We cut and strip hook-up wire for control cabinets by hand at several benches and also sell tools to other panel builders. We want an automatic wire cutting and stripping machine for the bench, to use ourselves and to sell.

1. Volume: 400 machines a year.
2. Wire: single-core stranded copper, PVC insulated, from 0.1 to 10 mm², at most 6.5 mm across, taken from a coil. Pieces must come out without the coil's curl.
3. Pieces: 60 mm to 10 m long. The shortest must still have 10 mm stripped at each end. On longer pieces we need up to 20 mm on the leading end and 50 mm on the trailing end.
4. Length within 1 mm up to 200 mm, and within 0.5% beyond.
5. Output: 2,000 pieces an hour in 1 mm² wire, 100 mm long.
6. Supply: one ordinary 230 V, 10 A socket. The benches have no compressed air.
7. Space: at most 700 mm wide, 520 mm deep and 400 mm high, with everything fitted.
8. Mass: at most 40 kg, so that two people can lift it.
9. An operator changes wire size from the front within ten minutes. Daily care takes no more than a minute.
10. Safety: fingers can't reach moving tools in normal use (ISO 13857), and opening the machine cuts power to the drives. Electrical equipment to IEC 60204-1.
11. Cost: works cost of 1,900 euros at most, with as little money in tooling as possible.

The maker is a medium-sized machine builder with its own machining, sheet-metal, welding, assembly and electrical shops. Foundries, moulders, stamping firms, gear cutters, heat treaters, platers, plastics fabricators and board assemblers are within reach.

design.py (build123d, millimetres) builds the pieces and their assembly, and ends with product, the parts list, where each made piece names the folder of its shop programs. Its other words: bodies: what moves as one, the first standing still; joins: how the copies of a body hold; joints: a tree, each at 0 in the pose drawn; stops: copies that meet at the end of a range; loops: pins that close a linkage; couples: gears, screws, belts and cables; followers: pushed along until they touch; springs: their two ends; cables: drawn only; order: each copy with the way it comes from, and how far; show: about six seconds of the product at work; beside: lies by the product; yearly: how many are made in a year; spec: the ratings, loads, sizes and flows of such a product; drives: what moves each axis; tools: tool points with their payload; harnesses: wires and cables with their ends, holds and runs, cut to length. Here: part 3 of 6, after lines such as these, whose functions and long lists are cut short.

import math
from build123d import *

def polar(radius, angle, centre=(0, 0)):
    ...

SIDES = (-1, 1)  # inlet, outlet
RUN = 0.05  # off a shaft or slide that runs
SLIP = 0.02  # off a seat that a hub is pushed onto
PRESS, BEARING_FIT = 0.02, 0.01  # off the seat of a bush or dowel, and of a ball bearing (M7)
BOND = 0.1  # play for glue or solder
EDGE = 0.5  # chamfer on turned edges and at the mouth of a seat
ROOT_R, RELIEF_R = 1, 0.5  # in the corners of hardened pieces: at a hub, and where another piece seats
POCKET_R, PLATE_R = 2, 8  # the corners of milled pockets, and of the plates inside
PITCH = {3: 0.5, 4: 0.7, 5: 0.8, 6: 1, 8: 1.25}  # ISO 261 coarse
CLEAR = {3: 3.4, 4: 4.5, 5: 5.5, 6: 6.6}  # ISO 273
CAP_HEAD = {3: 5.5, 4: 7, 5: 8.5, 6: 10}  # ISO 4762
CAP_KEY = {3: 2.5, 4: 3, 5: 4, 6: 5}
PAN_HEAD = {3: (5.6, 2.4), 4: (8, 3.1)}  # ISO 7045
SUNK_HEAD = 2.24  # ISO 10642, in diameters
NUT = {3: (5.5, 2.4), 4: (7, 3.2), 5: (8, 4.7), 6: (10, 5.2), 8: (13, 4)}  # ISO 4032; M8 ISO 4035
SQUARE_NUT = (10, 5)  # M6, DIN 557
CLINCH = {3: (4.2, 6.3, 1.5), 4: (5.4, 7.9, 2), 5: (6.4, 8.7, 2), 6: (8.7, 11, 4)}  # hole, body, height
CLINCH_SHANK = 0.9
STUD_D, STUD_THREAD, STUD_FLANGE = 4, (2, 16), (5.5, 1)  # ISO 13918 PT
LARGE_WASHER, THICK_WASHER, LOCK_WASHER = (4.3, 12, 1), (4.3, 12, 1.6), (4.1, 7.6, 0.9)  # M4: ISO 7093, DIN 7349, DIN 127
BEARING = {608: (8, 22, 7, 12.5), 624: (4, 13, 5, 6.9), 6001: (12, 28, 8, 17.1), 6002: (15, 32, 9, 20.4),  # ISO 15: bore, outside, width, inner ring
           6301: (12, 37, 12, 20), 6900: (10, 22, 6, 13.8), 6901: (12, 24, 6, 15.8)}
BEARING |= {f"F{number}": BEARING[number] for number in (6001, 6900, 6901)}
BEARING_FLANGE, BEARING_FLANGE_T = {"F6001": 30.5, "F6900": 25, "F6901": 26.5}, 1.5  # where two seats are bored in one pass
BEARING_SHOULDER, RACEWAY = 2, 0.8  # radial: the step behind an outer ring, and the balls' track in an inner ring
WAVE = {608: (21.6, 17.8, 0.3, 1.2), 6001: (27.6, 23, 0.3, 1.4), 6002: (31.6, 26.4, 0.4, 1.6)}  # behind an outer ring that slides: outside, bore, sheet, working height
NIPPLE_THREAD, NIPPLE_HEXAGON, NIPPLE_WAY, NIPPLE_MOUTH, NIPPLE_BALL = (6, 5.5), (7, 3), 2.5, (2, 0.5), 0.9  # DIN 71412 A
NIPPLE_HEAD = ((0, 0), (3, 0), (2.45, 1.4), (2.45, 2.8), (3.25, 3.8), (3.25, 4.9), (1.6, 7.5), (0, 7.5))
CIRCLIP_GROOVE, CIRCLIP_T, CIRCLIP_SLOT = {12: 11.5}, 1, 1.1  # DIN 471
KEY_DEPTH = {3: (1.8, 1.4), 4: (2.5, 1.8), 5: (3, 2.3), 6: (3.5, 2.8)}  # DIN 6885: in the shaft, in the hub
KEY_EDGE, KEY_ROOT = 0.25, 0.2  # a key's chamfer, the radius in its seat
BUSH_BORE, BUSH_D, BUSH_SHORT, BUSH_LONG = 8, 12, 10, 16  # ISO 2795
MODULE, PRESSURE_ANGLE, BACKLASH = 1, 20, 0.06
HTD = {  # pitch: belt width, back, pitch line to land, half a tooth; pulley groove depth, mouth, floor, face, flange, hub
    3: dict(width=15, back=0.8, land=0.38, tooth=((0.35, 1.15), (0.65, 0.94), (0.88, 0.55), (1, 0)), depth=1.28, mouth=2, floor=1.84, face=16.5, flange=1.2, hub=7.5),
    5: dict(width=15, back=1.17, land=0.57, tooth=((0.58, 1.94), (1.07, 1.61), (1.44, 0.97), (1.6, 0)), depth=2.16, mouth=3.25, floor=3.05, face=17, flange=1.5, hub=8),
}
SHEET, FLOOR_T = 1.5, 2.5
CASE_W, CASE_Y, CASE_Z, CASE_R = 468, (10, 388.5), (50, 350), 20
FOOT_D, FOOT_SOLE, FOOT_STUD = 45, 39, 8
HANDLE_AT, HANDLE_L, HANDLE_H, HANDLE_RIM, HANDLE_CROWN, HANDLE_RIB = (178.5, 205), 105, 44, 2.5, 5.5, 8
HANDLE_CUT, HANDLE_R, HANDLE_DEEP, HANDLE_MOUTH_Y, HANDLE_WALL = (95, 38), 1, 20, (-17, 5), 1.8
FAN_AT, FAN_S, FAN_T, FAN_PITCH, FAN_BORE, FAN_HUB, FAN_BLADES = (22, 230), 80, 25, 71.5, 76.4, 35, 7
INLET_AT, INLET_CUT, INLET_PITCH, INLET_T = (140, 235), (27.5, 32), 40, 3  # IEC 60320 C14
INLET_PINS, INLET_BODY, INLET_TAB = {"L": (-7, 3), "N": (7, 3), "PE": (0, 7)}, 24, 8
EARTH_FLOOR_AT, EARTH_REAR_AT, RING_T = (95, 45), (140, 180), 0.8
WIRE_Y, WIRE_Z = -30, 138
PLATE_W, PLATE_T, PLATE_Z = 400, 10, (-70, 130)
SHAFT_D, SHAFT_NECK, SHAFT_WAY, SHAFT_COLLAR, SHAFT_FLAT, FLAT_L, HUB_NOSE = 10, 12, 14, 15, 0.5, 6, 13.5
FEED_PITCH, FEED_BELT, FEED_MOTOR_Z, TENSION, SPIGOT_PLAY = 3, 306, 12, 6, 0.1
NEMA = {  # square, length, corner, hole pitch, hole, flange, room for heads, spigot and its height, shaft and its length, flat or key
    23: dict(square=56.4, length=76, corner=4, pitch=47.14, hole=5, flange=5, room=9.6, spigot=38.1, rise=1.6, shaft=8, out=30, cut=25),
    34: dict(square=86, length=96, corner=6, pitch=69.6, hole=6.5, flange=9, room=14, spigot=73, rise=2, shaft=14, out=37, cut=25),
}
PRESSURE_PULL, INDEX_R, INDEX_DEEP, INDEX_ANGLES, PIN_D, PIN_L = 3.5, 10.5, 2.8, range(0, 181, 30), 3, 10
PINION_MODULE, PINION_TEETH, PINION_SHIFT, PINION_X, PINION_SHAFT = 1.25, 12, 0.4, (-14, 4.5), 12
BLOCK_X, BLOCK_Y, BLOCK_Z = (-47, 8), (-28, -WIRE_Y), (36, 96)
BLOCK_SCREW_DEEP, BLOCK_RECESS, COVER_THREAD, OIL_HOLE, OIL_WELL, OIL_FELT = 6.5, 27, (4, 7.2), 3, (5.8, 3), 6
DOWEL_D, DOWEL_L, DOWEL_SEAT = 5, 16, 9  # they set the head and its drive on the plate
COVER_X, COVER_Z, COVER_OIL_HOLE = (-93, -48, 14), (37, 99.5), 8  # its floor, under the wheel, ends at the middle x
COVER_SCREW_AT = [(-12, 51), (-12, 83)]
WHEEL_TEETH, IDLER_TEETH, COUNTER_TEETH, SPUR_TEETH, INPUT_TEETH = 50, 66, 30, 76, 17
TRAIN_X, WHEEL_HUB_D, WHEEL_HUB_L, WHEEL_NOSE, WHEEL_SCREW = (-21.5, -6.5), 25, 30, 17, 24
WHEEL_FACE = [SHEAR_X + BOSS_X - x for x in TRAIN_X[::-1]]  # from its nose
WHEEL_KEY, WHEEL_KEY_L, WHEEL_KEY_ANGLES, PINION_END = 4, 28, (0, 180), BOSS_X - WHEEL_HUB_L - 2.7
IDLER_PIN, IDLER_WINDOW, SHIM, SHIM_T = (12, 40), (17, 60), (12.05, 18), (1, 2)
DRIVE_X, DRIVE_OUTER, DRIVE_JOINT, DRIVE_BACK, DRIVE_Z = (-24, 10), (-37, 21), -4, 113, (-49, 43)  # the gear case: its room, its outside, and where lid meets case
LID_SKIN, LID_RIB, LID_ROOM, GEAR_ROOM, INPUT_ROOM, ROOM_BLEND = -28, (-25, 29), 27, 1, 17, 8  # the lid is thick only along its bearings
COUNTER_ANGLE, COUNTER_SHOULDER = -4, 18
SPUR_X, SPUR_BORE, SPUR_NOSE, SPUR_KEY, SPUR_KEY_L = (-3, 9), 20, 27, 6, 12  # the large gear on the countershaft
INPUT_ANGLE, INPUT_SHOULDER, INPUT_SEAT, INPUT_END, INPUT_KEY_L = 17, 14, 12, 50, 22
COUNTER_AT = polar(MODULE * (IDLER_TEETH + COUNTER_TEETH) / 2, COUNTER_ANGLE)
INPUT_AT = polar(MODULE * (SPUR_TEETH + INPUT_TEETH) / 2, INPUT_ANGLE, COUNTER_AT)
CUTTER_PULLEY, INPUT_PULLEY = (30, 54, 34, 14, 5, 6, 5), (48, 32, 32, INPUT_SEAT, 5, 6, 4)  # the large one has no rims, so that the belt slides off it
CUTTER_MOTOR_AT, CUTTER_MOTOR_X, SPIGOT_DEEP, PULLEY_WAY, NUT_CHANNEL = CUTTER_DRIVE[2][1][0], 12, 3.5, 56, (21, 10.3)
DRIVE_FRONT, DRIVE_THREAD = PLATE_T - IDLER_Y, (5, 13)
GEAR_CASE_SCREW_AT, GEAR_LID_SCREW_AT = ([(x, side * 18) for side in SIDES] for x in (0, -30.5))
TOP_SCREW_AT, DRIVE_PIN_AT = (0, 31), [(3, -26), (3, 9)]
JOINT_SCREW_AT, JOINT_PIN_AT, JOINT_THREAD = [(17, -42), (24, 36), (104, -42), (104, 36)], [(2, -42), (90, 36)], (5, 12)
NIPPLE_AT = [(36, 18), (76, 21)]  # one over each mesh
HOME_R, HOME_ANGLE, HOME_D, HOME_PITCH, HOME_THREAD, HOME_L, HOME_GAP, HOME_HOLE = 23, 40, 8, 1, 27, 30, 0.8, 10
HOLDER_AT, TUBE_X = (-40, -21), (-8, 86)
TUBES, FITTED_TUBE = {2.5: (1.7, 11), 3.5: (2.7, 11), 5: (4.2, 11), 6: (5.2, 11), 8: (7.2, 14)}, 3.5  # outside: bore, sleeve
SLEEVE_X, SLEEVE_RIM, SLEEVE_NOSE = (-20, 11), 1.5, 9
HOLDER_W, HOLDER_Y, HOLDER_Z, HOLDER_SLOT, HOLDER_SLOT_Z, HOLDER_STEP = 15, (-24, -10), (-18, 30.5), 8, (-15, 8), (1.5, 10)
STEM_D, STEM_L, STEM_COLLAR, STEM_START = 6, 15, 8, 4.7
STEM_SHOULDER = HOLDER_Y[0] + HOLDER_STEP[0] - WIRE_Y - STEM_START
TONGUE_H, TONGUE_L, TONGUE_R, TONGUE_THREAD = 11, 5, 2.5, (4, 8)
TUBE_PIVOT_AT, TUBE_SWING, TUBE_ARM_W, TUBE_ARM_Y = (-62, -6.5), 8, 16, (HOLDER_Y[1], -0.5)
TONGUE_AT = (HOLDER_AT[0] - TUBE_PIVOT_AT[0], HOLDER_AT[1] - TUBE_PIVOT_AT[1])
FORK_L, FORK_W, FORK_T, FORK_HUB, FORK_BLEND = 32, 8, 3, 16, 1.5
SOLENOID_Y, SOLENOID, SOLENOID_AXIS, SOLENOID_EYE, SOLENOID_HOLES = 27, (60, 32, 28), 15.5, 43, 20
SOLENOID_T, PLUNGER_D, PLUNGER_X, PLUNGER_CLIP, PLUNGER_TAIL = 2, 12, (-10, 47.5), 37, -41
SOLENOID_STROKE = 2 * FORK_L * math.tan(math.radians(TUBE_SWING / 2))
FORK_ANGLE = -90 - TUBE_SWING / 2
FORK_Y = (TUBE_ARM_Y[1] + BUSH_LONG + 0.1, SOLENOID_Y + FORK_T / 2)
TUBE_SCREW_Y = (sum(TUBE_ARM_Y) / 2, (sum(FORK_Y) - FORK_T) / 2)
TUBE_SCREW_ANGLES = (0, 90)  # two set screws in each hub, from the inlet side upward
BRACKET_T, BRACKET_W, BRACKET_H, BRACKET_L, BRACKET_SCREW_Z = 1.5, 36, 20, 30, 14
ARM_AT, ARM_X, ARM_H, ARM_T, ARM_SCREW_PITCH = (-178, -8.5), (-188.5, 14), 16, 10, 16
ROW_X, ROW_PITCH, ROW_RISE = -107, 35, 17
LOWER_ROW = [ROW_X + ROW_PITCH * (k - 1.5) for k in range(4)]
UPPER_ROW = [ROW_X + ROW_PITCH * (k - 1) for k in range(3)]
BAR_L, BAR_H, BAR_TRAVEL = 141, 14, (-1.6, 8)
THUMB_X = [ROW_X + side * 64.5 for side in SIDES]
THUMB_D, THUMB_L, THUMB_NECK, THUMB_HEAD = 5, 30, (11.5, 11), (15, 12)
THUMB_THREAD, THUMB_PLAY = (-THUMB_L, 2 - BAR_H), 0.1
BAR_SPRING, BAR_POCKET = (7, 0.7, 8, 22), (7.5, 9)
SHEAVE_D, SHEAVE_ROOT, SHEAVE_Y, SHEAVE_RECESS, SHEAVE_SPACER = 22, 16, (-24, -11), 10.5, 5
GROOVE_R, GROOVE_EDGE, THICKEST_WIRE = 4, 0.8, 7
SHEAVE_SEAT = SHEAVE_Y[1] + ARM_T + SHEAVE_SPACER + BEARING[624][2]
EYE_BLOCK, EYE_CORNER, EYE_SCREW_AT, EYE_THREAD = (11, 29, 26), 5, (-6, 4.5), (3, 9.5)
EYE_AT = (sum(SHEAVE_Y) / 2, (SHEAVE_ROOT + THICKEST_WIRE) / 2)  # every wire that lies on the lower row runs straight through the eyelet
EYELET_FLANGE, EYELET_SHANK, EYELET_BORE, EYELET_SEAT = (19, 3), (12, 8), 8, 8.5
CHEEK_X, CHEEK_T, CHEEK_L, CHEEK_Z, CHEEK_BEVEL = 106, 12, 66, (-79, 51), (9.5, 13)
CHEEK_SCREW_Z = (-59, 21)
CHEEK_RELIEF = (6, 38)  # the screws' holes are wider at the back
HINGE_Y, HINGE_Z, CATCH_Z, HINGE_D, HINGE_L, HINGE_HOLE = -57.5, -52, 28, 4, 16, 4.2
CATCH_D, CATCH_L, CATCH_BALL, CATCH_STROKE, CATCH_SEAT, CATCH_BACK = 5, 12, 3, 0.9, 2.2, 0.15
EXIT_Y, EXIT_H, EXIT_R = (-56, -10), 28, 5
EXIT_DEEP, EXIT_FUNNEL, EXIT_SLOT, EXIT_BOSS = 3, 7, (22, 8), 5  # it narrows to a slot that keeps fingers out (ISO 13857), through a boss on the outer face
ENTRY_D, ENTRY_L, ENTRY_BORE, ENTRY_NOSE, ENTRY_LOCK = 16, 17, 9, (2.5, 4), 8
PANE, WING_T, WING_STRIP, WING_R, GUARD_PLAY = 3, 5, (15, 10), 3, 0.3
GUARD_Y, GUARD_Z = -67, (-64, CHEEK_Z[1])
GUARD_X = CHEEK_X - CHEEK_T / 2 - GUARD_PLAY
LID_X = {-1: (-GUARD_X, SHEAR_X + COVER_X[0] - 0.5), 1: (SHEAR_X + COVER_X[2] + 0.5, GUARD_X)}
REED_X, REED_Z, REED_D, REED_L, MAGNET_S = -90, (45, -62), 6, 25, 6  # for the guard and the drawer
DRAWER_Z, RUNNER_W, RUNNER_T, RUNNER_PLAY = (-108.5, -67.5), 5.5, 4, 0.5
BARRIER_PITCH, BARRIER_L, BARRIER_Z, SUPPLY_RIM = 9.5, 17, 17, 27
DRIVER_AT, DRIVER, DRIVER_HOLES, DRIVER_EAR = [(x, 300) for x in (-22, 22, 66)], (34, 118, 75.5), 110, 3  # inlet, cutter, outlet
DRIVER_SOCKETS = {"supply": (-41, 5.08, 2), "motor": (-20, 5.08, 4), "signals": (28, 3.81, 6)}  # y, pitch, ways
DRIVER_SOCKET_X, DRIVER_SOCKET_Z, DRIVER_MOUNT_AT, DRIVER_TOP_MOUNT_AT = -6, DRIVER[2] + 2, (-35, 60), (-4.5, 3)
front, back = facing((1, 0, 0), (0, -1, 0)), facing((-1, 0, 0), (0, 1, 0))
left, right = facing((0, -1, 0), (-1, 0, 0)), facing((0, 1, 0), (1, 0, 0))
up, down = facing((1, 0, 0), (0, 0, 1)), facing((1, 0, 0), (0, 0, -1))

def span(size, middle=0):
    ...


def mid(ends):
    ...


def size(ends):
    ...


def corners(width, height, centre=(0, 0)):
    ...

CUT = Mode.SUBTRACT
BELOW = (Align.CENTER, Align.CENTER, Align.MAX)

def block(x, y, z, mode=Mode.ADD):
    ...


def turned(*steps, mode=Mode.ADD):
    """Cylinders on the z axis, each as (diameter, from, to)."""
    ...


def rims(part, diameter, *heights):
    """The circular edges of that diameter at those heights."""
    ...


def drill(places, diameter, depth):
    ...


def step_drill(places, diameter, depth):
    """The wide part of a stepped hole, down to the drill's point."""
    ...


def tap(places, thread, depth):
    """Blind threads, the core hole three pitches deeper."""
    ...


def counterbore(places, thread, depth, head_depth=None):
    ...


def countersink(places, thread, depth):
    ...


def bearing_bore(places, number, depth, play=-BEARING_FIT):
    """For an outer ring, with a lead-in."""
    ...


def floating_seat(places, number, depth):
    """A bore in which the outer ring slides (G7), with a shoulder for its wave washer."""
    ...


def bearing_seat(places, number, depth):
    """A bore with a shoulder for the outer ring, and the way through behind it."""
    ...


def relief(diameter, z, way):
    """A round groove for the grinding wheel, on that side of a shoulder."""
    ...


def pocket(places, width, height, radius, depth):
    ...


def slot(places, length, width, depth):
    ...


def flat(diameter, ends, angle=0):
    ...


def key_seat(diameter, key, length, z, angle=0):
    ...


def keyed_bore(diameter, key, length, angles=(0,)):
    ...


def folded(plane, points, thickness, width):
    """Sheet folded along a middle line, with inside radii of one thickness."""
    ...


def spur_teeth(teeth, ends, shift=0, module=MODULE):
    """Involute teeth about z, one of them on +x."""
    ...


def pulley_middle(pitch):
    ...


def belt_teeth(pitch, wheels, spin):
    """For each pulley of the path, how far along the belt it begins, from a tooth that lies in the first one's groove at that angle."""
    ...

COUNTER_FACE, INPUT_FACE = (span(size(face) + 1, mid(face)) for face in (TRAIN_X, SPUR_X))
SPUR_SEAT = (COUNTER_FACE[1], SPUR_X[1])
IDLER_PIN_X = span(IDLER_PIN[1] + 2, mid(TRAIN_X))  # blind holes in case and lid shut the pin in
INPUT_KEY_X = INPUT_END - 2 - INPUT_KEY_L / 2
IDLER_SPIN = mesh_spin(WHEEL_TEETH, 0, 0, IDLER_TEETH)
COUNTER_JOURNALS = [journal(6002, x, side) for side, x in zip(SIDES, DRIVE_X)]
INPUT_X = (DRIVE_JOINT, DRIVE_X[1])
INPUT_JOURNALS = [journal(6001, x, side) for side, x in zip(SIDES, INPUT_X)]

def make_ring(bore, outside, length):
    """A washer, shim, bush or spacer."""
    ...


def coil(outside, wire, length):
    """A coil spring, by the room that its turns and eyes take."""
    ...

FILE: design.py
def make_cutter_wheel():
    """On two keys; a set screw on each takes up the play."""
    with BuildPart() as wheel:
        spur_teeth(WHEEL_TEETH, WHEEL_FACE)
        turned((WHEEL_NOSE, 0, WHEEL_FACE[0]), (WHEEL_HUB_D, WHEEL_FACE[1], WHEEL_HUB_L))
        fillet(rims(wheel, WHEEL_HUB_D, WHEEL_FACE[1]), ROOT_R)
        fillet(rims(wheel, WHEEL_NOSE, WHEEL_FACE[0]), RELIEF_R)
        keyed_bore(PINION_SHAFT, WHEEL_KEY, WHEEL_HUB_L, WHEEL_KEY_ANGLES)  # DIN 6885
        drill([Rot(0, 0, angle) * right(WHEEL_HUB_D / 2, 0, WHEEL_SCREW) for angle in WHEEL_KEY_ANGLES], 4, WHEEL_HUB_D / 2)
    return wheel.part


def make_cutter_cover():
    """Folded sheet with both ends welded in. It has a floor under the wheel only, and a hole above the oil felt."""
    start, step, end = COVER_X
    face, rear = BLOCK_Y[0] - SHEET / 2, BLOCK_Y[1]
    floor, roof, edge = COVER_Z[0] + SHEET / 2, COVER_Z[1] - SHEET / 2, COVER_Z[0] + 2 * SHEET  # beside the floor, the front ends above its bend
    with BuildPart() as cover:
        for ends, foot in (((start, step), [(rear, floor), (face, floor)]), ((step, end), [(face, edge)])):
            folded(Plane.YZ.offset(mid(ends)), [*foot, (face, roof), (rear, roof)], SHEET, size(ends))
        block((start, start + SHEET), BLOCK_Y, (floor, roof))
        block((end - SHEET, end), BLOCK_Y, (edge, roof))
        drill([front(x, BLOCK_Y[0] - SHEET, z) for x, z in COVER_SCREW_AT], CLEAR[4], SHEET)
        drill([up(0, 0, COVER_Z[1])], COVER_OIL_HOLE, SHEET)
    return cover.part


# ---- Cutter drive

def make_idler():
    """The home sensor meets the edge of its hole 2 before the blades are open, so lost steps show at each return."""
    width = size(TRAIN_X)
    with BuildPart() as idler:
        spur_teeth(IDLER_TEETH, (0, width))
        bearing_bore([down(0, 0, 0), up(0, 0, width)], "F6001", width / 2)
        drill([down(*polar(HOME_R, HOME_ANGLE - IDLER_SPIN), 0)], HOME_HOLE, width)
    return idler.part


def make_countershaft():
    """Its z is the machine's x. The counter gear is pressed on against its teeth."""
    (diameter, start, _), (_, _, end) = COUNTER_JOURNALS
    with BuildPart() as shaft:
        turned((COUNTER_SHOULDER, *DRIVE_X), *COUNTER_JOURNALS, (SPUR_BORE + PRESS, *SPUR_SEAT))
        chamfer(rims(shaft, diameter, start, end) + rims(shaft, SPUR_BORE + PRESS, SPUR_SEAT[1]), EDGE)
        for way, shoulder in zip(SIDES, DRIVE_X):
            relief(diameter, shoulder, way)
        spur_teeth(COUNTER_TEETH, COUNTER_FACE)
        fillet(rims(shaft, COUNTER_SHOULDER, COUNTER_FACE[0]), ROOT_R)
        relief(SPUR_BORE + PRESS, SPUR_SEAT[0], 1)
        key_seat(SPUR_BORE, SPUR_KEY, SPUR_KEY_L, mid(SPUR_SEAT))
        fillet(shaft.edges(Select.LAST).group_by(Axis.X)[0], KEY_ROOT)
    return shaft.part


def make_counter_gear():
    width = size(SPUR_SEAT)
    with BuildPart() as gear:
        spur_teeth(SPUR_TEETH, (width - size(SPUR_X), width))
        turned((SPUR_NOSE, 0, width))
        fillet(rims(gear, SPUR_NOSE, width - size(SPUR_X)), ROOT_R)
        turned((SPUR_BORE, 0, width), mode=CUT)
        chamfer(rims(gear, SPUR_BORE, 0), EDGE)
        keyed_bore(SPUR_BORE, SPUR_KEY, width)  # DIN 6885
    return gear.part


def make_input_shaft():
    """Its z is the machine's x. The pulley sits outside both bearings."""
    diameter, start, _ = INPUT_JOURNALS[0]
    with BuildPart() as shaft:
        turned((INPUT_SHOULDER, *INPUT_X), *INPUT_JOURNALS, (INPUT_SEAT - SLIP, INPUT_X[1], INPUT_END))
        chamfer(rims(shaft, diameter, start) + rims(shaft, INPUT_SEAT - SLIP, INPUT_END), EDGE)
        for way, shoulder in zip(SIDES, INPUT_X):
            relief(diameter, shoulder, way)
        spur_teeth(INPUT_TEETH, INPUT_FACE)
        key_seat(INPUT_SEAT, INPUT_PULLEY[6], INPUT_KEY_L, INPUT_KEY_X)
        fillet(shaft.edges(Select.LAST).group_by(Axis.X)[0], KEY_ROOT)
    return shaft.part


def gear_case_half(ends, floor, rooms, screws):
    """What case and lid both have: the outline, round rooms (place, radius) from the joint down to a floor, and threads in the front edge."""
    with BuildSketch(Plane.XY.offset(ends[0])) as outline:
        with Locations((DRIVE_FRONT, DRIVE_Z[0])):
            Rectangle(DRIVE_BACK - DRIVE_FRONT, size(DRIVE_Z), align=Align.MIN)
    extrude(outline.sketch, amount=size(ends))
    with BuildSketch(Plane.XY.offset(DRIVE_JOINT)) as room:
        for at, radius in rooms:
            with Locations(Pos(*at) * Rot(0, 0, 180 * (at != rooms[0][0]))):
                Circle(radius)
        fillet([v for v in room.vertices() if all(abs(math.dist((v.X, v.Y), at) - radius) < 1e-3 for at, radius in rooms)], ROOM_BLEND)
    extrude(room.sketch, amount=floor - DRIVE_JOINT, mode=CUT)
    tap([left(DRIVE_FRONT, z, x) for x, z in screws], *DRIVE_THREAD)


def make_gear_case():
    """Its z is the machine's x. It houses the first gear stage and the fixed bearings; the motor slides on its tail."""
    motor, rooms = NEMA[34], [(COUNTER_AT, MODULE * (SPUR_TEETH + 2) / 2 + GEAR_ROOM), (INPUT_AT, INPUT_ROOM)]
    bolts, spigot = corners(motor["pitch"], motor["pitch"], CUTTER_MOTOR_AT), motor["spigot"] + SPIGOT_PLAY
    tail, end = DRIVE_OUTER[1] - CUTTER_MOTOR_X, round(CUTTER_MOTOR_AT[0] + motor["square"] / 2 + PLATE_R)
    with BuildPart() as case:
        block((DRIVE_BACK, end), DRIVE_Z, (CUTTER_MOTOR_X, DRIVE_OUTER[1]))
        fillet(case.edges().filter_by(Axis.Z).group_by(Axis.X)[-1], PLATE_R)
        gear_case_half((DRIVE_JOINT, DRIVE_OUTER[1]), DRIVE_X[1], rooms, [*GEAR_CASE_SCREW_AT, TOP_SCREW_AT])
        for at, number in ((COUNTER_AT, 6002), (INPUT_AT, 6001)):
            bearing_seat([down(*at, DRIVE_X[1])], number, size(DRIVE_OUTER))
        drill([down(0, 0, DRIVE_JOINT)], IDLER_PIN[0] - PRESS, IDLER_PIN_X[1] - DRIVE_JOINT)
        tap([down(*at, DRIVE_JOINT) for at in JOINT_SCREW_AT], *JOINT_THREAD)
        drill([down(*at, DRIVE_JOINT) for at in JOINT_PIN_AT] + [left(DRIVE_FRONT, z, x) for x, z in DRIVE_PIN_AT], DOWEL_D - PRESS, DOWEL_SEAT)
        for places, width, depth in (([CUTTER_MOTOR_AT], spigot, SPIGOT_DEEP), ([CUTTER_MOTOR_AT], PULLEY_WAY, tail), (bolts, CLEAR[6], tail)):  # NEMA 34
            slot([down(*at, CUTTER_MOTOR_X) for at in places], width + TENSION, width, depth)
        pocket([up(*at, DRIVE_OUTER[1]) for at in bolts], *NUT_CHANNEL, POCKET_R, SQUARE_NUT[1])
    return case.part


def make_gear_case_lid():
    """It houses the idler and the floating bearings, and keeps the grease in."""
    rooms, through = [((0, 0), MODULE * (IDLER_TEETH + 2) / 2 + GEAR_ROOM), (COUNTER_AT, LID_ROOM)], size(DRIVE_OUTER)
    with BuildPart() as lid:
        block((DRIVE_FRONT, DRIVE_BACK), LID_RIB, (DRIVE_OUTER[0], LID_SKIN))
        gear_case_half((LID_SKIN, DRIVE_JOINT), DRIVE_X[0], rooms, GEAR_LID_SCREW_AT)
        floating_seat([up(*COUNTER_AT, DRIVE_X[0])], 6002, through)
        floating_seat([up(*INPUT_AT, DRIVE_JOINT)], 6001, DRIVE_JOINT - DRIVE_X[0])
        drill([up(0, 0, DRIVE_JOINT)], IDLER_PIN[0] + SLIP, DRIVE_JOINT - IDLER_PIN_X[0])
        for places, diameter in ((JOINT_PIN_AT, DOWEL_D + SLIP), (NIPPLE_AT, NIPPLE_THREAD[0] - PITCH[6]),
                                 ([polar(HOME_R, HOME_ANGLE)], HOME_D)):  # the sensor's is M8 x 1
            drill([up(*at, DRIVE_JOINT) for at in places], diameter, through)
        counterbore([down(*at, LID_SKIN) for at in JOINT_SCREW_AT], 5, through)  # the heads pass the inlet feed on the way in
        drill([down(*at, DRIVE_OUTER[0]) for at in NIPPLE_AT], NIPPLE_THREAD[0], NIPPLE_THREAD[1] + 2)
    return lid.part


# ---- Guide tube

def make_guide_tube(diameter):
    """Changed with its sleeve and stem, to suit the wire."""
    return make_ring(TUBES[diameter][0], diameter, size(TUBE_X))


def make_tube_sleeve(diameter):
    """A funnel that leads the wire into the tube of that diameter; its z runs with the wire."""
    bore, outside = TUBES[diameter]
    with BuildPart() as sleeve:
        turned((outside, SLEEVE_X[0], SLEEVE_X[1] - SLEEVE_NOSE))
        chamfer(rims(sleeve, outside, SLEEVE_X[0]), EDGE)
        with Locations((0, 0, SLEEVE_X[1])):
            Cone(outside / 2, outside / 2 - SLEEVE_RIM, SLEEVE_NOSE, align=BELOW)
        turned((diameter + BOND, TUBE_X[0], SLEEVE_X[1]), mode=CUT)
        with Locations(down(0, 0, SLEEVE_X[0])):
            CounterSinkHole(bore / 2, outside / 2 - SLEEVE_RIM, size(SLEEVE_X), 90)
        drill([right(outside / 2, 0, 0)], STEM_COLLAR + BOND, outside / 2 - STEM_START)
    return sleeve.part


def make_tube_stem():
    """Its collar and its flat aim the tube at the blades."""
    with BuildPart() as stem:
        turned((STEM_COLLAR, 0, STEM_SHOULDER), (STEM_D - SLIP, 0, STEM_L))
        chamfer(rims(stem, STEM_D - SLIP, STEM_L), EDGE)
        flat(STEM_D, span(FLAT_L, mid(HOLDER_Y) - WIRE_Y - STEM_START))
    return stem.part


def make_tube_holder():
    """Slides on the arm's tongue to set the tube's height."""
    with BuildPart() as holder:
        block(span(HOLDER_W), HOLDER_Y, HOLDER_Z)
        block(span(HOLDER_W), (HOLDER_Y[0], HOLDER_Y[0] + HOLDER_STEP[0]), (HOLDER_STEP[1], HOLDER_Z[1]), CUT)
        pocket([front(0, HOLDER_Y[0], mid(HOLDER_SLOT_Z))], HOLDER_SLOT, size(HOLDER_SLOT_Z), POCKET_R, size(HOLDER_Y))
        drill([front(0, HOLDER_Y[0], -HOLDER_AT[1])], STEM_D, size(HOLDER_Y))
        drill([up(0, mid(HOLDER_Y), HOLDER_Z[1])], 4, HOLDER_Z[1] + HOLDER_AT[1])
    return holder.part


def make_tube_arm():
    """Reaches from the pivot, behind the inlet rollers, to the holder."""
    with BuildPart() as arm:
        with BuildSketch(front(0, TUBE_ARM_Y[1], 0)):
            SlotCenterPoint(Vector(TONGUE_AT) / 2, TONGUE_AT, TUBE_ARM_W)
        extrude(amount=size(TUBE_ARM_Y))
        with BuildSketch(front(TONGUE_AT[0], TUBE_ARM_Y[0], TONGUE_AT[1])):
            RectangleRounded(HOLDER_SLOT - RUN, TONGUE_H, TONGUE_R)
        extrude(amount=TONGUE_L)
        tap([front(TONGUE_AT[0], TUBE_ARM_Y[0] - TONGUE_L, TONGUE_AT[1])], *TONGUE_THREAD)
        drill([front(0, TUBE_ARM_Y[0], 0)], BUSH_BORE, size(TUBE_ARM_Y))
        drill([Rot(0, angle, 0) * left(-TUBE_ARM_W / 2, TUBE_SCREW_Y[0], 0) for angle in TUBE_SCREW_ANGLES], 4, TUBE_ARM_W / 2)
    return arm.part

def make_tube_shaft():
    """Its z is the machine's y."""
    ends = (TUBE_ARM_Y[0], FORK_Y[1])
    with BuildPart() as shaft:
        turned((BUSH_BORE - RUN, *ends))
        chamfer(rims(shaft, BUSH_BORE - RUN, *ends), EDGE)
        for y in TUBE_SCREW_Y:
            for angle in TUBE_SCREW_ANGLES:
                flat(BUSH_BORE, span(FLAT_L, y), angle)
    return shaft.part


def make_tube_fork():
    """Its slot takes the pin of the solenoid's plunger."""
    with BuildPart() as fork:
        with BuildSketch(Rot(0, 0, FORK_ANGLE + 90)) as outline:
            Circle(FORK_HUB / 2)
            Rectangle(FORK_W, FORK_L + PIN_D, align=(Align.CENTER, Align.MAX))
            fillet(outline.vertices().group_by(Axis.Y)[1], FORK_BLEND)
            with Locations((0, -FORK_L - PIN_D)):
                SlotCenterToCenter(2 * PIN_D + 1, PIN_D + RUN, rotation=90, mode=CUT)
        extrude(amount=size(FORK_Y))
        block(span(FORK_HUB), (-2 * FORK_L, -FORK_HUB / 2 - 1), (FORK_T, size(FORK_Y)), CUT)
        turned((BUSH_BORE, 0, size(FORK_Y)), mode=CUT)
        drill([Rot(0, 0, -angle) * left(-FORK_HUB / 2, 0, (size(FORK_Y) + FORK_T) / 2) for angle in TUBE_SCREW_ANGLES], 4, FORK_HUB / 2)
    return fork.part


def make_solenoid_bracket():
    with BuildPart() as bracket:
        folded(Plane.YZ, [(BRACKET_T / 2, BRACKET_H), (BRACKET_T / 2, BRACKET_T / 2), (BRACKET_L, BRACKET_T / 2)], BRACKET_T, BRACKET_W)
        for x in span(SOLENOID_HOLES):
            drill([front(x, 0, BRACKET_SCREW_Z), down(x, SOLENOID_Y - PLATE_T, 0)], CLEAR[3], BRACKET_T)
    return bracket.part


# ---- Straightener

def make_straightener_arm():
    with BuildPart() as arm:
        block(ARM_X, (-ARM_T, 0), span(ARM_H))
        counterbore([front(x, -ARM_T, 0) for x in span(ARM_SCREW_PITCH)], 5, ARM_T)
        drill([front(x, -ARM_T, 0) for x in LOWER_ROW], 4, ARM_T)
        drill([up(x, -ARM_T / 2, ARM_H / 2) for x in THUMB_X], THUMB_D, ARM_H)
        tap([left(ARM_X[0], *EYE_SCREW_AT)], *EYE_THREAD)
    return arm.part


def make_straightener_bar():
    with BuildPart() as bar:
        Box(BAR_L, ARM_T, BAR_H)
        drill([front(x - ROW_X, -ARM_T / 2, 0) for x in UPPER_ROW], 4, ARM_T)
        guides = [down(x - ROW_X, 0, -BAR_H / 2) for x in THUMB_X]
        drill(guides, THUMB_D + THUMB_PLAY, BAR_H)
        drill(guides, *BAR_POCKET)
    return bar.part


def make_straightener_roller():
    """The thickest wire seats at the bottom of the groove, clear of its rounded edges."""
    width = size(SHEAVE_Y)
    with BuildPart() as roller:
        turned((SHEAVE_D, 0, width))
        chamfer(rims(roller, SHEAVE_D, 0, width), EDGE)
        with BuildSketch(Plane.XZ):
            with Locations((SHEAVE_ROOT / 2 + GROOVE_R, width / 2)):
                Circle(GROOVE_R)
        revolve(axis=Axis.Z, mode=CUT)
        fillet([e for e in roller.edges(Select.LAST).filter_by(GeomType.CIRCLE) if e.radius > SHEAVE_ROOT / 2], GROOVE_EDGE)
        turned((SHEAVE_RECESS, 0, width), (BEARING[624][1] - BEARING_FIT, 0, SHEAVE_SEAT), mode=CUT)
    return roller.part


def make_thumb_screw():
    """M5, with a knurled head."""
    top = THUMB_NECK[1] + THUMB_HEAD[1]
    with BuildPart() as screw:
        turned((THUMB_D, -THUMB_L, 0), (THUMB_NECK[0], 0, THUMB_NECK[1]), (THUMB_HEAD[0], THUMB_NECK[1], top))
        chamfer(rims(screw, THUMB_HEAD[0], THUMB_NECK[1], top) + rims(screw, THUMB_D, -THUMB_L), EDGE)
    return screw.part


def make_bar_spring():
    """Lifts the bar against its thumb screw."""
    return coil(*BAR_SPRING[:2], ROW_RISE - (ARM_H + BAR_H) / 2 + BAR_POCKET[1])


def make_eyelet_holder():
    with BuildPart() as holder:
        block((-EYE_BLOCK[0], 0), (-EYE_BLOCK[1], 0), span(EYE_BLOCK[2], EYE_AT[1]))
        chamfer(holder.edges().filter_by(Axis.X), EYE_CORNER)
        drill([right(0, *EYE_AT)], EYELET_SHANK[0] + BOND, EYE_BLOCK[0])
        counterbore([left(-EYE_BLOCK[0], *EYE_SCREW_AT)], 3, EYE_BLOCK[0])
        drill([down(-EYE_BLOCK[0] / 2, *EYE_AT)], 3, EYE_BLOCK[2])
    return holder.part


# ---- Guard and drawer

def cheek(side):
    """The block with its outer face toward that side."""
    outer, groove = side * CHEEK_T / 2, (DRAWER_Z[1] - RUNNER_T, DRAWER_Z[1] + RUNNER_PLAY)
    points = [(-outer, CHEEK_Z[0]), (outer, CHEEK_Z[0]), (outer, CHEEK_Z[1] - CHEEK_BEVEL[1]), (outer - side * CHEEK_BEVEL[0], CHEEK_Z[1]), (-outer, CHEEK_Z[1])]
    with BuildSketch(Plane.XZ) as section:
        Polygon(*points[::side], align=None)
    extrude(section.sketch, amount=CHEEK_L)
    block((-outer, side * (RUNNER_W - CHEEK_T / 2)), (-CHEEK_L, 0), groove, CUT)
    counterbore([front(0, -CHEEK_L, z) for z in CHEEK_SCREW_Z], 4, CHEEK_L)
    step_drill([back(0, 0, z) for z in CHEEK_SCREW_Z], *CHEEK_RELIEF)
    for z, diameter in ((HINGE_Z, HINGE_D), (CATCH_Z, CATCH_D)):  # each locked by a set screw from the front
        drill([right(CHEEK_T / 2, HINGE_Y, z)], diameter, CHEEK_T)
        drill([front(0, -CHEEK_L, z)], 3, CHEEK_L + HINGE_Y)


def make_inlet_cheek():
    with BuildPart() as inlet:
        cheek(-1)
        drill([right(CHEEK_T / 2, WIRE_Y, 0)], ENTRY_D, CHEEK_T)
        drill([front(0, -CHEEK_L, 0)], ENTRY_LOCK, CHEEK_L + WIRE_Y)
    return inlet.part


def make_outlet_cheek():
    with BuildPart() as outlet:
        cheek(1)
        block((CHEEK_T / 2, CHEEK_T / 2 + EXIT_BOSS), EXIT_Y, span(EXIT_H))
        pocket([left(-CHEEK_T / 2, mid(EXIT_Y), 0)], size(EXIT_Y), EXIT_H, EXIT_R, EXIT_DEEP)
        slot([right(CHEEK_T / 2 + EXIT_BOSS, WIRE_Y, 0)], *EXIT_SLOT, CHEEK_T + EXIT_BOSS)
        with BuildSketch(right(EXIT_DEEP - CHEEK_T / 2, WIRE_Y, 0)):
            SlotOverall(*[across + 2 * EXIT_FUNNEL for across in EXIT_SLOT])
        extrude(amount=EXIT_FUNNEL, taper=45, mode=CUT)
    return outlet.part


def make_entry_guide():
    """Carries the eyelet and leads the wire up to the nip."""
    with BuildPart() as guide:
        turned((ENTRY_D - SLIP, 0, ENTRY_L - ENTRY_NOSE[1]))
        with Locations((0, 0, ENTRY_L)):
            Cone((ENTRY_D - SLIP) / 2, ENTRY_D / 2 - ENTRY_NOSE[0], ENTRY_NOSE[1], align=BELOW)
        turned((ENTRY_BORE, 0, ENTRY_L), (EYELET_SHANK[0] + BOND, 0, EYELET_SEAT), mode=CUT)
    return guide.part


def pane(length, width, thickness=PANE):
    with BuildPart() as sheet:
        block(span(length), span(width), (0, thickness))
    return sheet.part


def make_guard_front():
    return pane(2 * GUARD_X, size(GUARD_Z))


def make_guard_inlet_top():
    return pane(size(LID_X[-1]), -GUARD_Y - PANE)


def make_guard_outlet_top():
    return pane(size(LID_X[1]), -GUARD_Y - PANE)


def make_guard_wing():
    """An L that braces the guard's corner, with holes for the hinge pin and the catch's ball; from the hinge."""
    near, far, low, high = GUARD_Y + PANE - HINGE_Y, -HINGE_Y, GUARD_Z[0] - HINGE_Z, GUARD_Z[1] - PANE - HINGE_Z
    knee = (near + WING_STRIP[0], high - WING_STRIP[1])
    with BuildPart() as wing:
        with BuildSketch() as outline:
            Polygon((near, low), (knee[0], low), knee, (far, knee[1]), (far, high), (near, high), align=None)
            fillet(outline.vertices().sort_by_distance((*knee, 0))[0], WING_R)
            Circle(HINGE_HOLE / 2, mode=CUT)
            with Locations((0, CATCH_Z - HINGE_Z)):
                Circle(CATCH_SEAT / 2, mode=CUT)
        extrude(amount=WING_T)
    return wing.part


def make_drawer_face():
    return pane(2 * GUARD_X, size(DRAWER_Z))


def make_drawer_side():
    return pane(-GUARD_Y - 2 * PANE, size(DRAWER_Z))


def make_drawer_floor():
    return pane(2 * (GUARD_X - PANE), -GUARD_Y - 2 * PANE)


def make_drawer_runner():
    return pane(RUNNER_W, -GUARD_Y, RUNNER_T)


# ---- Standard parts

def shank(screw, thread, length):
    turned((thread, -length, 0))
    chamfer(rims(screw, thread, -length), 0.12 * thread)


def hexagon(across, ends, mode=Mode.ADD, turn=0):
    with BuildSketch(Plane.XY.offset(ends[0])) as outline:
        RegularPolygon(across / 2, 6, major_radius=False, rotation=turn)
    extrude(outline.sketch, amount=size(ends), mode=mode)


def make_cap_screw(thread, length):
    with BuildPart() as screw:
        shank(screw, thread, length)
        turned((CAP_HEAD[thread], 0, thread))
        chamfer(rims(screw, CAP_HEAD[thread], thread), 0.1 * thread)
        hexagon(CAP_KEY[thread], (0.45 * thread, thread), CUT)
    return screw.part


def make_pan_screw(thread, length):
    head, height = PAN_HEAD[thread]
    with BuildPart() as screw:
        shank(screw, thread, length)
        turned((head, 0, height))
        fillet(rims(screw, head, height), height / 2)
        with PolarLocations(0, 2, angular_range=180):
            block(span(thread), span(thread / 4), (0.4 * height, height), CUT)
    return screw.part


def make_sunk_screw(thread, length):
    with BuildPart() as screw:
        shank(screw, thread, length)
        Cone(thread / 2, SUNK_HEAD * thread / 2, (SUNK_HEAD - 1) * thread / 2, align=BELOW)
        hexagon((thread + 1) / 2, (-0.44 * thread, 0), CUT)
    return screw.part


def make_set_screw(thread, length):
    with BuildPart() as screw:
        shank(screw, thread, length)
        hexagon(thread / 2, (-thread / 2, 0), CUT)
    return screw.part


def make_shoulder_screw(shoulder, length, thread, thread_length, head, height):
    """The shoulder's end lies on z = 0."""
    neck = 2 * PITCH[thread]
    with BuildPart() as screw:
        turned((thread, -thread_length, -neck), (thread - 1.4 * PITCH[thread], -neck, 0), (shoulder, 0, length), (head, length, length + height))
        chamfer(rims(screw, head, length + height) + rims(screw, thread, -thread_length), 0.1 * thread)
        hexagon(shoulder / 2, (length + 0.4 * height, length + height), CUT)
    return screw.part


def make_nut(thread):
    with BuildPart() as nut:
        hexagon(NUT[thread][0], (0, NUT[thread][1]))
        turned((thread, 0, NUT[thread][1]), mode=CUT)
    return nut.part


def make_square_nut():
    with BuildPart() as nut:
        block(span(SQUARE_NUT[0]), span(SQUARE_NUT[0]), (0, SQUARE_NUT[1]))
        turned((6, 0, SQUARE_NUT[1]), mode=CUT)
    return nut.part


def make_wave_washer(number):
    """Three waves, at their working height."""
    outside, bore, sheet, height = WAVE[number]
    crests = [Edge.make_spline([(*polar(diameter / 2, angle), (height - sheet) * math.cos(math.radians(1.5 * angle)) ** 2) for angle in range(0, 360, 10)], periodic=True)
              for diameter in (bore, outside)]
    with BuildPart() as washer:
        extrude(Face.make_surface_from_curves(*crests), amount=sheet, dir=(0, 0, 1))
    return washer.part


def make_grease_nipple():
    top = NIPPLE_HEXAGON[1] + NIPPLE_HEAD[-1][1]
    with BuildPart() as nipple:
        shank(nipple, *NIPPLE_THREAD)
        hexagon(NIPPLE_HEXAGON[0], (0, NIPPLE_HEXAGON[1]), turn=30)
        with BuildSketch(front(0, 0, NIPPLE_HEXAGON[1])):
            Polygon(*NIPPLE_HEAD, align=None)
        revolve(axis=Axis.Z)
        turned((NIPPLE_WAY, -NIPPLE_THREAD[1], NIPPLE_HEXAGON[1]), mode=CUT)
        drill([up(0, 0, top)], *NIPPLE_MOUTH)
        with Locations((0, 0, top - NIPPLE_BALL)):
            Sphere(NIPPLE_BALL)
    return nipple.part


def make_lock_washer():
    """Pressed flat."""
    _, outside, thickness = LOCK_WASHER
    with BuildPart() as washer:
        add(make_ring(*LOCK_WASHER))
        block((0, outside), span(thickness / 2), (0, thickness), CUT)
    return washer.part


def make_clinch_nut(thread):
    hole, body, height = CLINCH[thread]
    with BuildPart() as nut:
        turned((hole, -CLINCH_SHANK, 0), (body, 0, height))
        turned((thread, -CLINCH_SHANK, height), mode=CUT)
    return nut.part


def make_weld_stud():
    with BuildPart() as stud:
        turned((STUD_FLANGE[0], 0, STUD_FLANGE[1]), (STUD_D - PITCH[STUD_D], 0, STUD_THREAD[0]), (STUD_D, *STUD_THREAD))
        chamfer(rims(stud, STUD_D, STUD_THREAD[1]), EDGE)
    return stud.part


def make_dowel(diameter, length):
    with BuildPart() as pin:
        turned((diameter, 0, length))
        chamfer(rims(pin, diameter, 0, length), 0.1 * diameter)
    return pin.part


def make_key(key, length):
    with BuildPart() as feather:
        with BuildSketch():
            SlotOverall(length, key)
        extrude(amount=key)
        chamfer(feather.edges().filter_by(Axis.Z, reverse=True), KEY_EDGE)
    return feather.part


def make_circlip(shaft):
    inner, width, lug, gap = CIRCLIP_GROOVE[shaft] / 2, 1.8, 3.3, 2.4
    with BuildPart() as clip:
        with BuildSketch():
            with Locations((0, 0.2 * width)):
                Circle(inner + 0.8 * width)
            with Locations((0, -inner)):
                RectangleRounded(gap + 2 * lug, 1.5 * lug, 1)
            Circle(inner, mode=CUT)
            Rectangle(gap, shaft, align=(Align.CENTER, Align.MAX), mode=CUT)
            with Locations(*[(x, -inner - lug / 3) for x in span(gap + lug)]):
                Circle(0.75, mode=CUT)
        extrude(amount=CIRCLIP_T)
    return clip.part


def make_inner_ring(number):
    bore, _, width, ring = BEARING[number]
    with BuildPart() as race:
        add(make_ring(bore, ring, width))
        if number in WAVE:
            with Locations((0, 0, width / 3)):
                add(make_ring(ring - 2 * RACEWAY, ring, width / 3), mode=CUT)
    return race.part


def make_outer_ring(number):
    """With its balls and shields; a flange is at the top."""
    bore, outside, width, ring = BEARING[number]
    with BuildPart() as race:
        add(make_ring(ring + 0.1, outside, width))
        if number in WAVE:  # an outer ring that slides in its housing is placed by its balls alone
            with Locations((0, 0, width / 3 + RUN)):
                add(make_ring(ring - 2 * (RACEWAY - RUN), outside, width / 3 - 2 * RUN))
        if number in BEARING_FLANGE:
            with Locations((0, 0, width - BEARING_FLANGE_T)):
                add(make_ring(outside, BEARING_FLANGE[number], BEARING_FLANGE_T))
        drill([down(0, 0, 0), up(0, 0, width)], outside - ring + bore, 0.3)
    return race.part


# ---- Bought units

def make_pulley(pitch, teeth, flange, hub, bore, screw, _, key):
    """The hub's end lies on z = 0; a groove and the first set screw point along x."""
    form = HTD[pitch]
    face, outside = span(form["face"], pulley_middle(pitch)), teeth * pitch / math.tau - form["land"]
    end = face[1] + form["flange"]
    with BuildSketch() as groove:
        Polygon((0.3, form["mouth"] / 2), (-form["depth"], form["floor"] / 2), (-form["depth"], -form["floor"] / 2), (0.3, -form["mouth"] / 2), align=None)
        fillet(groove.vertices().sort_by(Axis.X)[:2], 0.48 * form["floor"])
    with BuildPart() as pulley:
        with BuildSketch(Plane.XY.offset(face[0])):
            Circle(outside)
            with PolarLocations(outside, teeth):
                add(groove.sketch, mode=CUT)
        extrude(amount=form["face"])
        turned((hub, 0, form["hub"]), (flange, form["hub"], face[0]), (flange, face[1], end))
        turned((bore, 0, end), mode=CUT)
        if key:
            keyed_bore(bore, key, end)
        drill([right(hub / 2, 0, form["hub"] / 2), back(0, hub / 2, form["hub"] / 2)], screw, hub / 2)
    return pulley.part


def make_belt(pitch, length, wheels, spin=0):
    """A tooth lies in the first pulley's groove at that angle."""
    form, path = HTD[pitch], list(belt_teeth(pitch, wheels, spin))

    def point(along, out):
        along = path[0][0] + (along - path[0][0]) % length
        first, at, radius, start, wrap, _ = [wheel for wheel in path if wheel[0] <= along][-1]
        turn = min(math.degrees((along - first) / radius), wrap)
        return polar(along - first - radius * math.radians(turn), start + turn + 90, polar(radius + out, start + turn, at))

    tooth = [(-along, deep) for along, deep in form["tooth"][::-1]] + list(form["tooth"])
    wraps = [[polar(radius + form["back"], start + share * wrap, at) for share in (0, 0.5, 1)] for _, at, radius, start, wrap, _ in path]
    inside = [point(k * pitch + along, -form["land"] - deep) for k in range(length // pitch) for along, deep in tooth]
    with BuildPart() as belt:
        with BuildLine() as outside:
            for marks, following in zip(wraps, wraps[1:] + wraps[:1]):
                ThreePointArc(*marks)
                Line(marks[2], following[0])
        extrude(Face(outside.wire(), [Wire.make_polygon(inside)]).moved(Pos(0, 0, -form["width"] / 2)), amount=form["width"], dir=(0, 0, 1))
    return belt.part


def motor_leads(frame):
    return front(0, -NEMA[frame]["square"] / 2 - 2, 8 - NEMA[frame]["length"])


def make_motor_case(frame):
    """The flange's face lies on z = 0, the body below; the leads leave at -y."""
    motor = NEMA[frame]
    with BuildPart() as case:
        block(span(motor["square"]), span(motor["square"]), (-motor["length"], 0))
        chamfer(case.edges().filter_by(Axis.Z), motor["corner"])
        slot([up(*polar(motor["pitch"] / math.sqrt(2) + motor["room"], angle), -motor["flange"], angle) for angle in range(45, 360, 90)], 3 * motor["room"], motor["room"], motor["length"])
        drill([up(x, y, 0) for x, y in corners(motor["pitch"], motor["pitch"])], motor["hole"], motor["flange"])
        turned((motor["spigot"], 0, motor["rise"]))
        turned((motor["shaft"] + 0.1, -motor["out"], motor["rise"]), mode=CUT)
        with Locations(motor_leads(frame)):
            block(span(10), span(6), (-4, 0))
    return case.part


def make_motor_shaft(frame):
    """With a flat (NEMA 23) or a key (NEMA 34) toward +x."""
    motor, key = NEMA[frame], CUTTER_PULLEY[6]
    with BuildPart() as shaft:
        turned((motor["shaft"], RUN - motor["out"], motor["out"]))
        chamfer(rims(shaft, motor["shaft"], motor["out"]), EDGE)
        if frame == 23:
            flat(motor["shaft"], (motor["out"] - motor["cut"], motor["out"]))
        else:
            block((0, motor["shaft"] / 2 + key - KEY_DEPTH[key][0]), span(key), (motor["out"] - 1 - motor["cut"], motor["out"] - 1))
            chamfer(shaft.faces().sort_by(Axis.X)[-1].edges(), KEY_EDGE)
    return shaft.part


def make_solenoid_frame():
    """With its coil; the base lies on z = 0."""
    length, width, height = SOLENOID
    with BuildPart() as frame:
        block(span(length), span(width), (0, height))
        block(span(length - 2 * SOLENOID_T), span(width), (SOLENOID_T, height), CUT)
        with Locations(right(0, 0, SOLENOID_AXIS)):
            turned((2 * (height - SOLENOID_AXIS) - 1, *span(length)))
            turned((PLUNGER_D + 0.2, PLUNGER_X[0], length), (PIN_D + 0.2, *span(length)), mode=CUT)
        drill([down(x, 0, 0) for x in span(SOLENOID_HOLES)], 3, SOLENOID_T)
    return frame.part


def make_solenoid_plunger():
    """In the frame's own place when it is drawn in."""
    with BuildPart() as plunger:
        with Locations(right(0, 0, SOLENOID_AXIS)):
            turned((PLUNGER_D, *PLUNGER_X), (PIN_D, PLUNGER_TAIL, 0), (PLUNGER_D + 3.2, PLUNGER_CLIP, PLUNGER_CLIP + 0.6))
        block((PLUNGER_CLIP + 1, PLUNGER_X[1]), span(FORK_T + 0.5), (0, SOLENOID[2]), CUT)
        drill([back(SOLENOID_EYE, PLUNGER_D / 2, SOLENOID_AXIS)], PIN_D - PRESS, PLUNGER_D)
    return plunger.part


def make_solenoid_spring():
    return coil(PLUNGER_D + 2.6, 1, PLUNGER_CLIP + SOLENOID_STROKE - SOLENOID[0] / 2)


def make_home_sensor():
    """Its face lies on z = 0."""
    with BuildPart() as sensor:
        turned((HOME_D, -HOME_THREAD, 0), (HOME_D - 1.4, -HOME_L, 0))
    return sensor.part


def make_guard_switch():
    with BuildPart() as switch:
        turned((REED_D, 0, REED_L))
        chamfer(rims(switch, REED_D, REED_L), EDGE)
    return switch.part


def make_catch_body():
    with BuildPart() as body:
        shank(body, CATCH_D, CATCH_L)
        turned((CATCH_BALL - 0.08, -0.2, 0), (CATCH_BALL + 0.1, -7.4, -0.18), mode=CUT)
        block(span(CATCH_D), span(0.8), (-CATCH_L, 0.9 - CATCH_L), CUT)
    return body.part


def make_catch_ball():
    with BuildPart() as ball:
        with Locations((0, 0, CATCH_STROKE - CATCH_BALL / 2)):
            Sphere(CATCH_BALL / 2)
    return ball.part


def make_oil_felt():
    with BuildPart() as felt:
        turned((OIL_FELT, 0, OIL_WELL[1]))
    return felt.part


def make_eyelet():
    with BuildPart() as eyelet:
        turned((EYELET_FLANGE[0], 0, EYELET_FLANGE[1]), (EYELET_SHANK[0], -EYELET_SHANK[1], 0))
        turned((EYELET_BORE, -EYELET_SHANK[1], EYELET_FLANGE[1]), mode=CUT)
        fillet(rims(eyelet, EYELET_BORE, EYELET_FLANGE[1]), 2.5)
        fillet(rims(eyelet, EYELET_FLANGE[0], EYELET_FLANGE[1]), 1.5)
    return eyelet.part


def make_foot():
    with BuildPart() as foot:
        Cone(FOOT_SOLE / 2, FOOT_D / 2, CASE_Z[0], align=BELOW)
        fillet(rims(foot, FOOT_SOLE, -CASE_Z[0]), 3)
        turned((6, 0, FOOT_STUD))
    return foot.part


def make_handle():
    """A recessed grip with a crowned bezel between two ribs; barbs at its ends snap behind the wall."""
    length, height = HANDLE_CUT[0] - 0.4, HANDLE_CUT[1] - 0.4
    inside = HANDLE_L - 2 * HANDLE_RIB
    with BuildPart() as handle:
        for ends, rise in ((span(inside), 0), ((-HANDLE_L / 2, -inside / 2), 1), ((inside / 2, HANDLE_L / 2), 1)):
            with BuildSketch(Plane.YZ.offset(ends[0])):
                with BuildLine():
                    rim = Polyline((-HANDLE_H / 2, HANDLE_RIM + rise), (-HANDLE_H / 2, 0), (HANDLE_H / 2, 0), (HANDLE_H / 2, HANDLE_RIM + rise))
                    ThreePointArc(rim @ 1, (0, HANDLE_CROWN + rise), rim @ 0)
                make_face()
            extrude(amount=size(ends))
        with BuildSketch():
            RectangleRounded(length, height, HANDLE_R)
        extrude(amount=-HANDLE_DEEP)
        with BuildSketch(Plane.YZ) as hollow:
            with Locations((0, (HANDLE_WALL - HANDLE_DEEP) / 2)):
                Rectangle(height - 2 * HANDLE_WALL, HANDLE_DEEP - HANDLE_WALL)
            fillet(hollow.vertices().group_by(Axis.Y)[0], 14)
            with Locations((mid(HANDLE_MOUTH_Y), HANDLE_CROWN)):
                Rectangle(size(HANDLE_MOUTH_Y), 2 * HANDLE_CROWN)
        extrude(amount=inside / 2, both=True, mode=CUT)
        with BuildSketch(Plane.XZ):
            Polygon((length / 2, -SHEET - 6), (length / 2 + 0.9, -SHEET), (length / 2, -SHEET), align=None)
            mirror(about=Plane.YZ)
        extrude(amount=6, both=True)
    return handle.part


def make_fan_frame():
    """The air leaves through the struts, at z = 0."""
    with BuildPart() as frame:
        with BuildSketch(Plane.XY, Plane.XY.offset(FAN_T - 4)):
            RectangleRounded(FAN_S, FAN_S, 3.5)
        extrude(amount=4)
        turned((FAN_S - 0.4, 0, FAN_T))
        with Locations(*corners(FAN_PITCH, FAN_PITCH)):
            turned((8, 0, FAN_T))
        turned((FAN_BORE, 0, FAN_T), mode=CUT)
        turned((FAN_HUB, 0, 3), (8, 3, 15))
        with PolarLocations(0, 2, angular_range=180):
            block(span(FAN_BORE + 1), span(4), (0, 3))
        drill([up(x, y, FAN_T) for x, y in corners(FAN_PITCH, FAN_PITCH)], 4.3, FAN_T)
    return frame.part


def make_fan_rotor():
    with BuildPart() as rotor:
        with PolarLocations((FAN_HUB + FAN_BORE) / 4 - 2, FAN_BLADES):
            with Locations(Location((0, 0, FAN_T / 2 + 1.5), (50, 0, 0))):
                Box((FAN_BORE - FAN_HUB) / 2 + 1, 22, 1.2)
        turned((FAN_HUB, 3.4, FAN_T - 0.5))
        turned((8 + 2 * RUN, 0, 15 + RUN), mode=CUT)
    return rotor.part


def make_mains_inlet():
    """The flange seats on z = 0; the fuse drawer lies under the socket."""
    with BuildPart() as inlet:
        with BuildSketch() as flange:
            Polygon((-15.5, -18), (15.5, -18), (26.5, 0), (15.5, 18), (-15.5, 18), (-26.5, 0), align=None)
            fillet(flange.vertices(), 5)
        extrude(amount=INLET_T)
        with BuildSketch():
            RectangleRounded(INLET_CUT[0] - 0.4, INLET_CUT[1] - 0.4, 2.3)
        extrude(amount=-INLET_BODY)
        with BuildSketch(Plane.XY.offset(INLET_T)):
            Polygon((-12.3, -3.3), (12.3, -3.3), (12.3, 8.3), (7.3, 13.3), (-7.3, 13.3), (-12.3, 8.3), align=None)
        extrude(amount=-16.5, mode=CUT)
        with Locations(*INLET_PINS.values()):
            block(span(2), span(4), (-14, 1.5))
            block(span(0.8), span(4.8), (-INLET_BODY - INLET_TAB, -INLET_BODY))
        pocket([up(0, -10.2, INLET_T)], 24, 8, 0.5, 0.5)
        countersink([up(x, 0, INLET_T) for x in span(INLET_PITCH)], 3, INLET_T)
    return inlet.part


def barrier_screw(outline, number):
    """On a supply's terminal, facing the way that the wire leaves: L, N, earth, then the minus and the plus poles."""
    return right((outline[0] - BARRIER_L) / 2, 3 - outline[1] / 2 + (number + 0.5) * BARRIER_PITCH, BARRIER_Z)


def make_supply(outline, holes, thread, deep, terminals):
    """The base lies on z = 0; the terminals are at +x."""
    length, width, height = outline
    row, step = [barrier_screw(outline, k).position for k in range(terminals)], length / 2 - BARRIER_L
    with BuildPart() as supply:
        block(span(length), span(width), (0, height))
        block((step, length / 2), span(width), (1.5, height), CUT)
        block((step, length / 2 - 2), span(terminals * BARRIER_PITCH + 1.2, mid((row[0].Y, row[-1].Y))), (0, height - 5))
        with Locations(*row):
            block(span(BARRIER_L), span(BARRIER_PITCH - 1.2), (0, height), CUT)
            turned((3.5, 0, RING_T), (6.6, RING_T, 3.2))
        slot([up(x, 0, height, 90) for x in range(12 - int(length / 2), int(step) - 6, 10)], width - 2 * SUPPLY_RIM, 4, 1)  # vents
        drill([down(x, y, 0) for x, y in corners(*holes)], thread, deep)
    return supply.part


def make_driver():
    """It stands on edge, its fins toward +x and its sockets on top."""
    width, length, height = DRIVER
    with BuildPart() as driver:
        block(span(width), span(length - 18), (0, height))
        with GridLocations(0, 8, 1, 12):
            block((width / 2 - 9, width / 2), span(5.5), (DRIVER_EAR, height), CUT)
        block(span(width), span(length), (0, DRIVER_EAR))
        drill([up(0, y, DRIVER_EAR) for y in span(DRIVER_HOLES)], CLEAR[4], DRIVER_EAR)
        for y, pitch, ways in DRIVER_SOCKETS.values():
            block(span(8.5, DRIVER_SOCKET_X), span(ways * pitch + 2, y), (height, DRIVER_SOCKET_Z))
    return driver.part
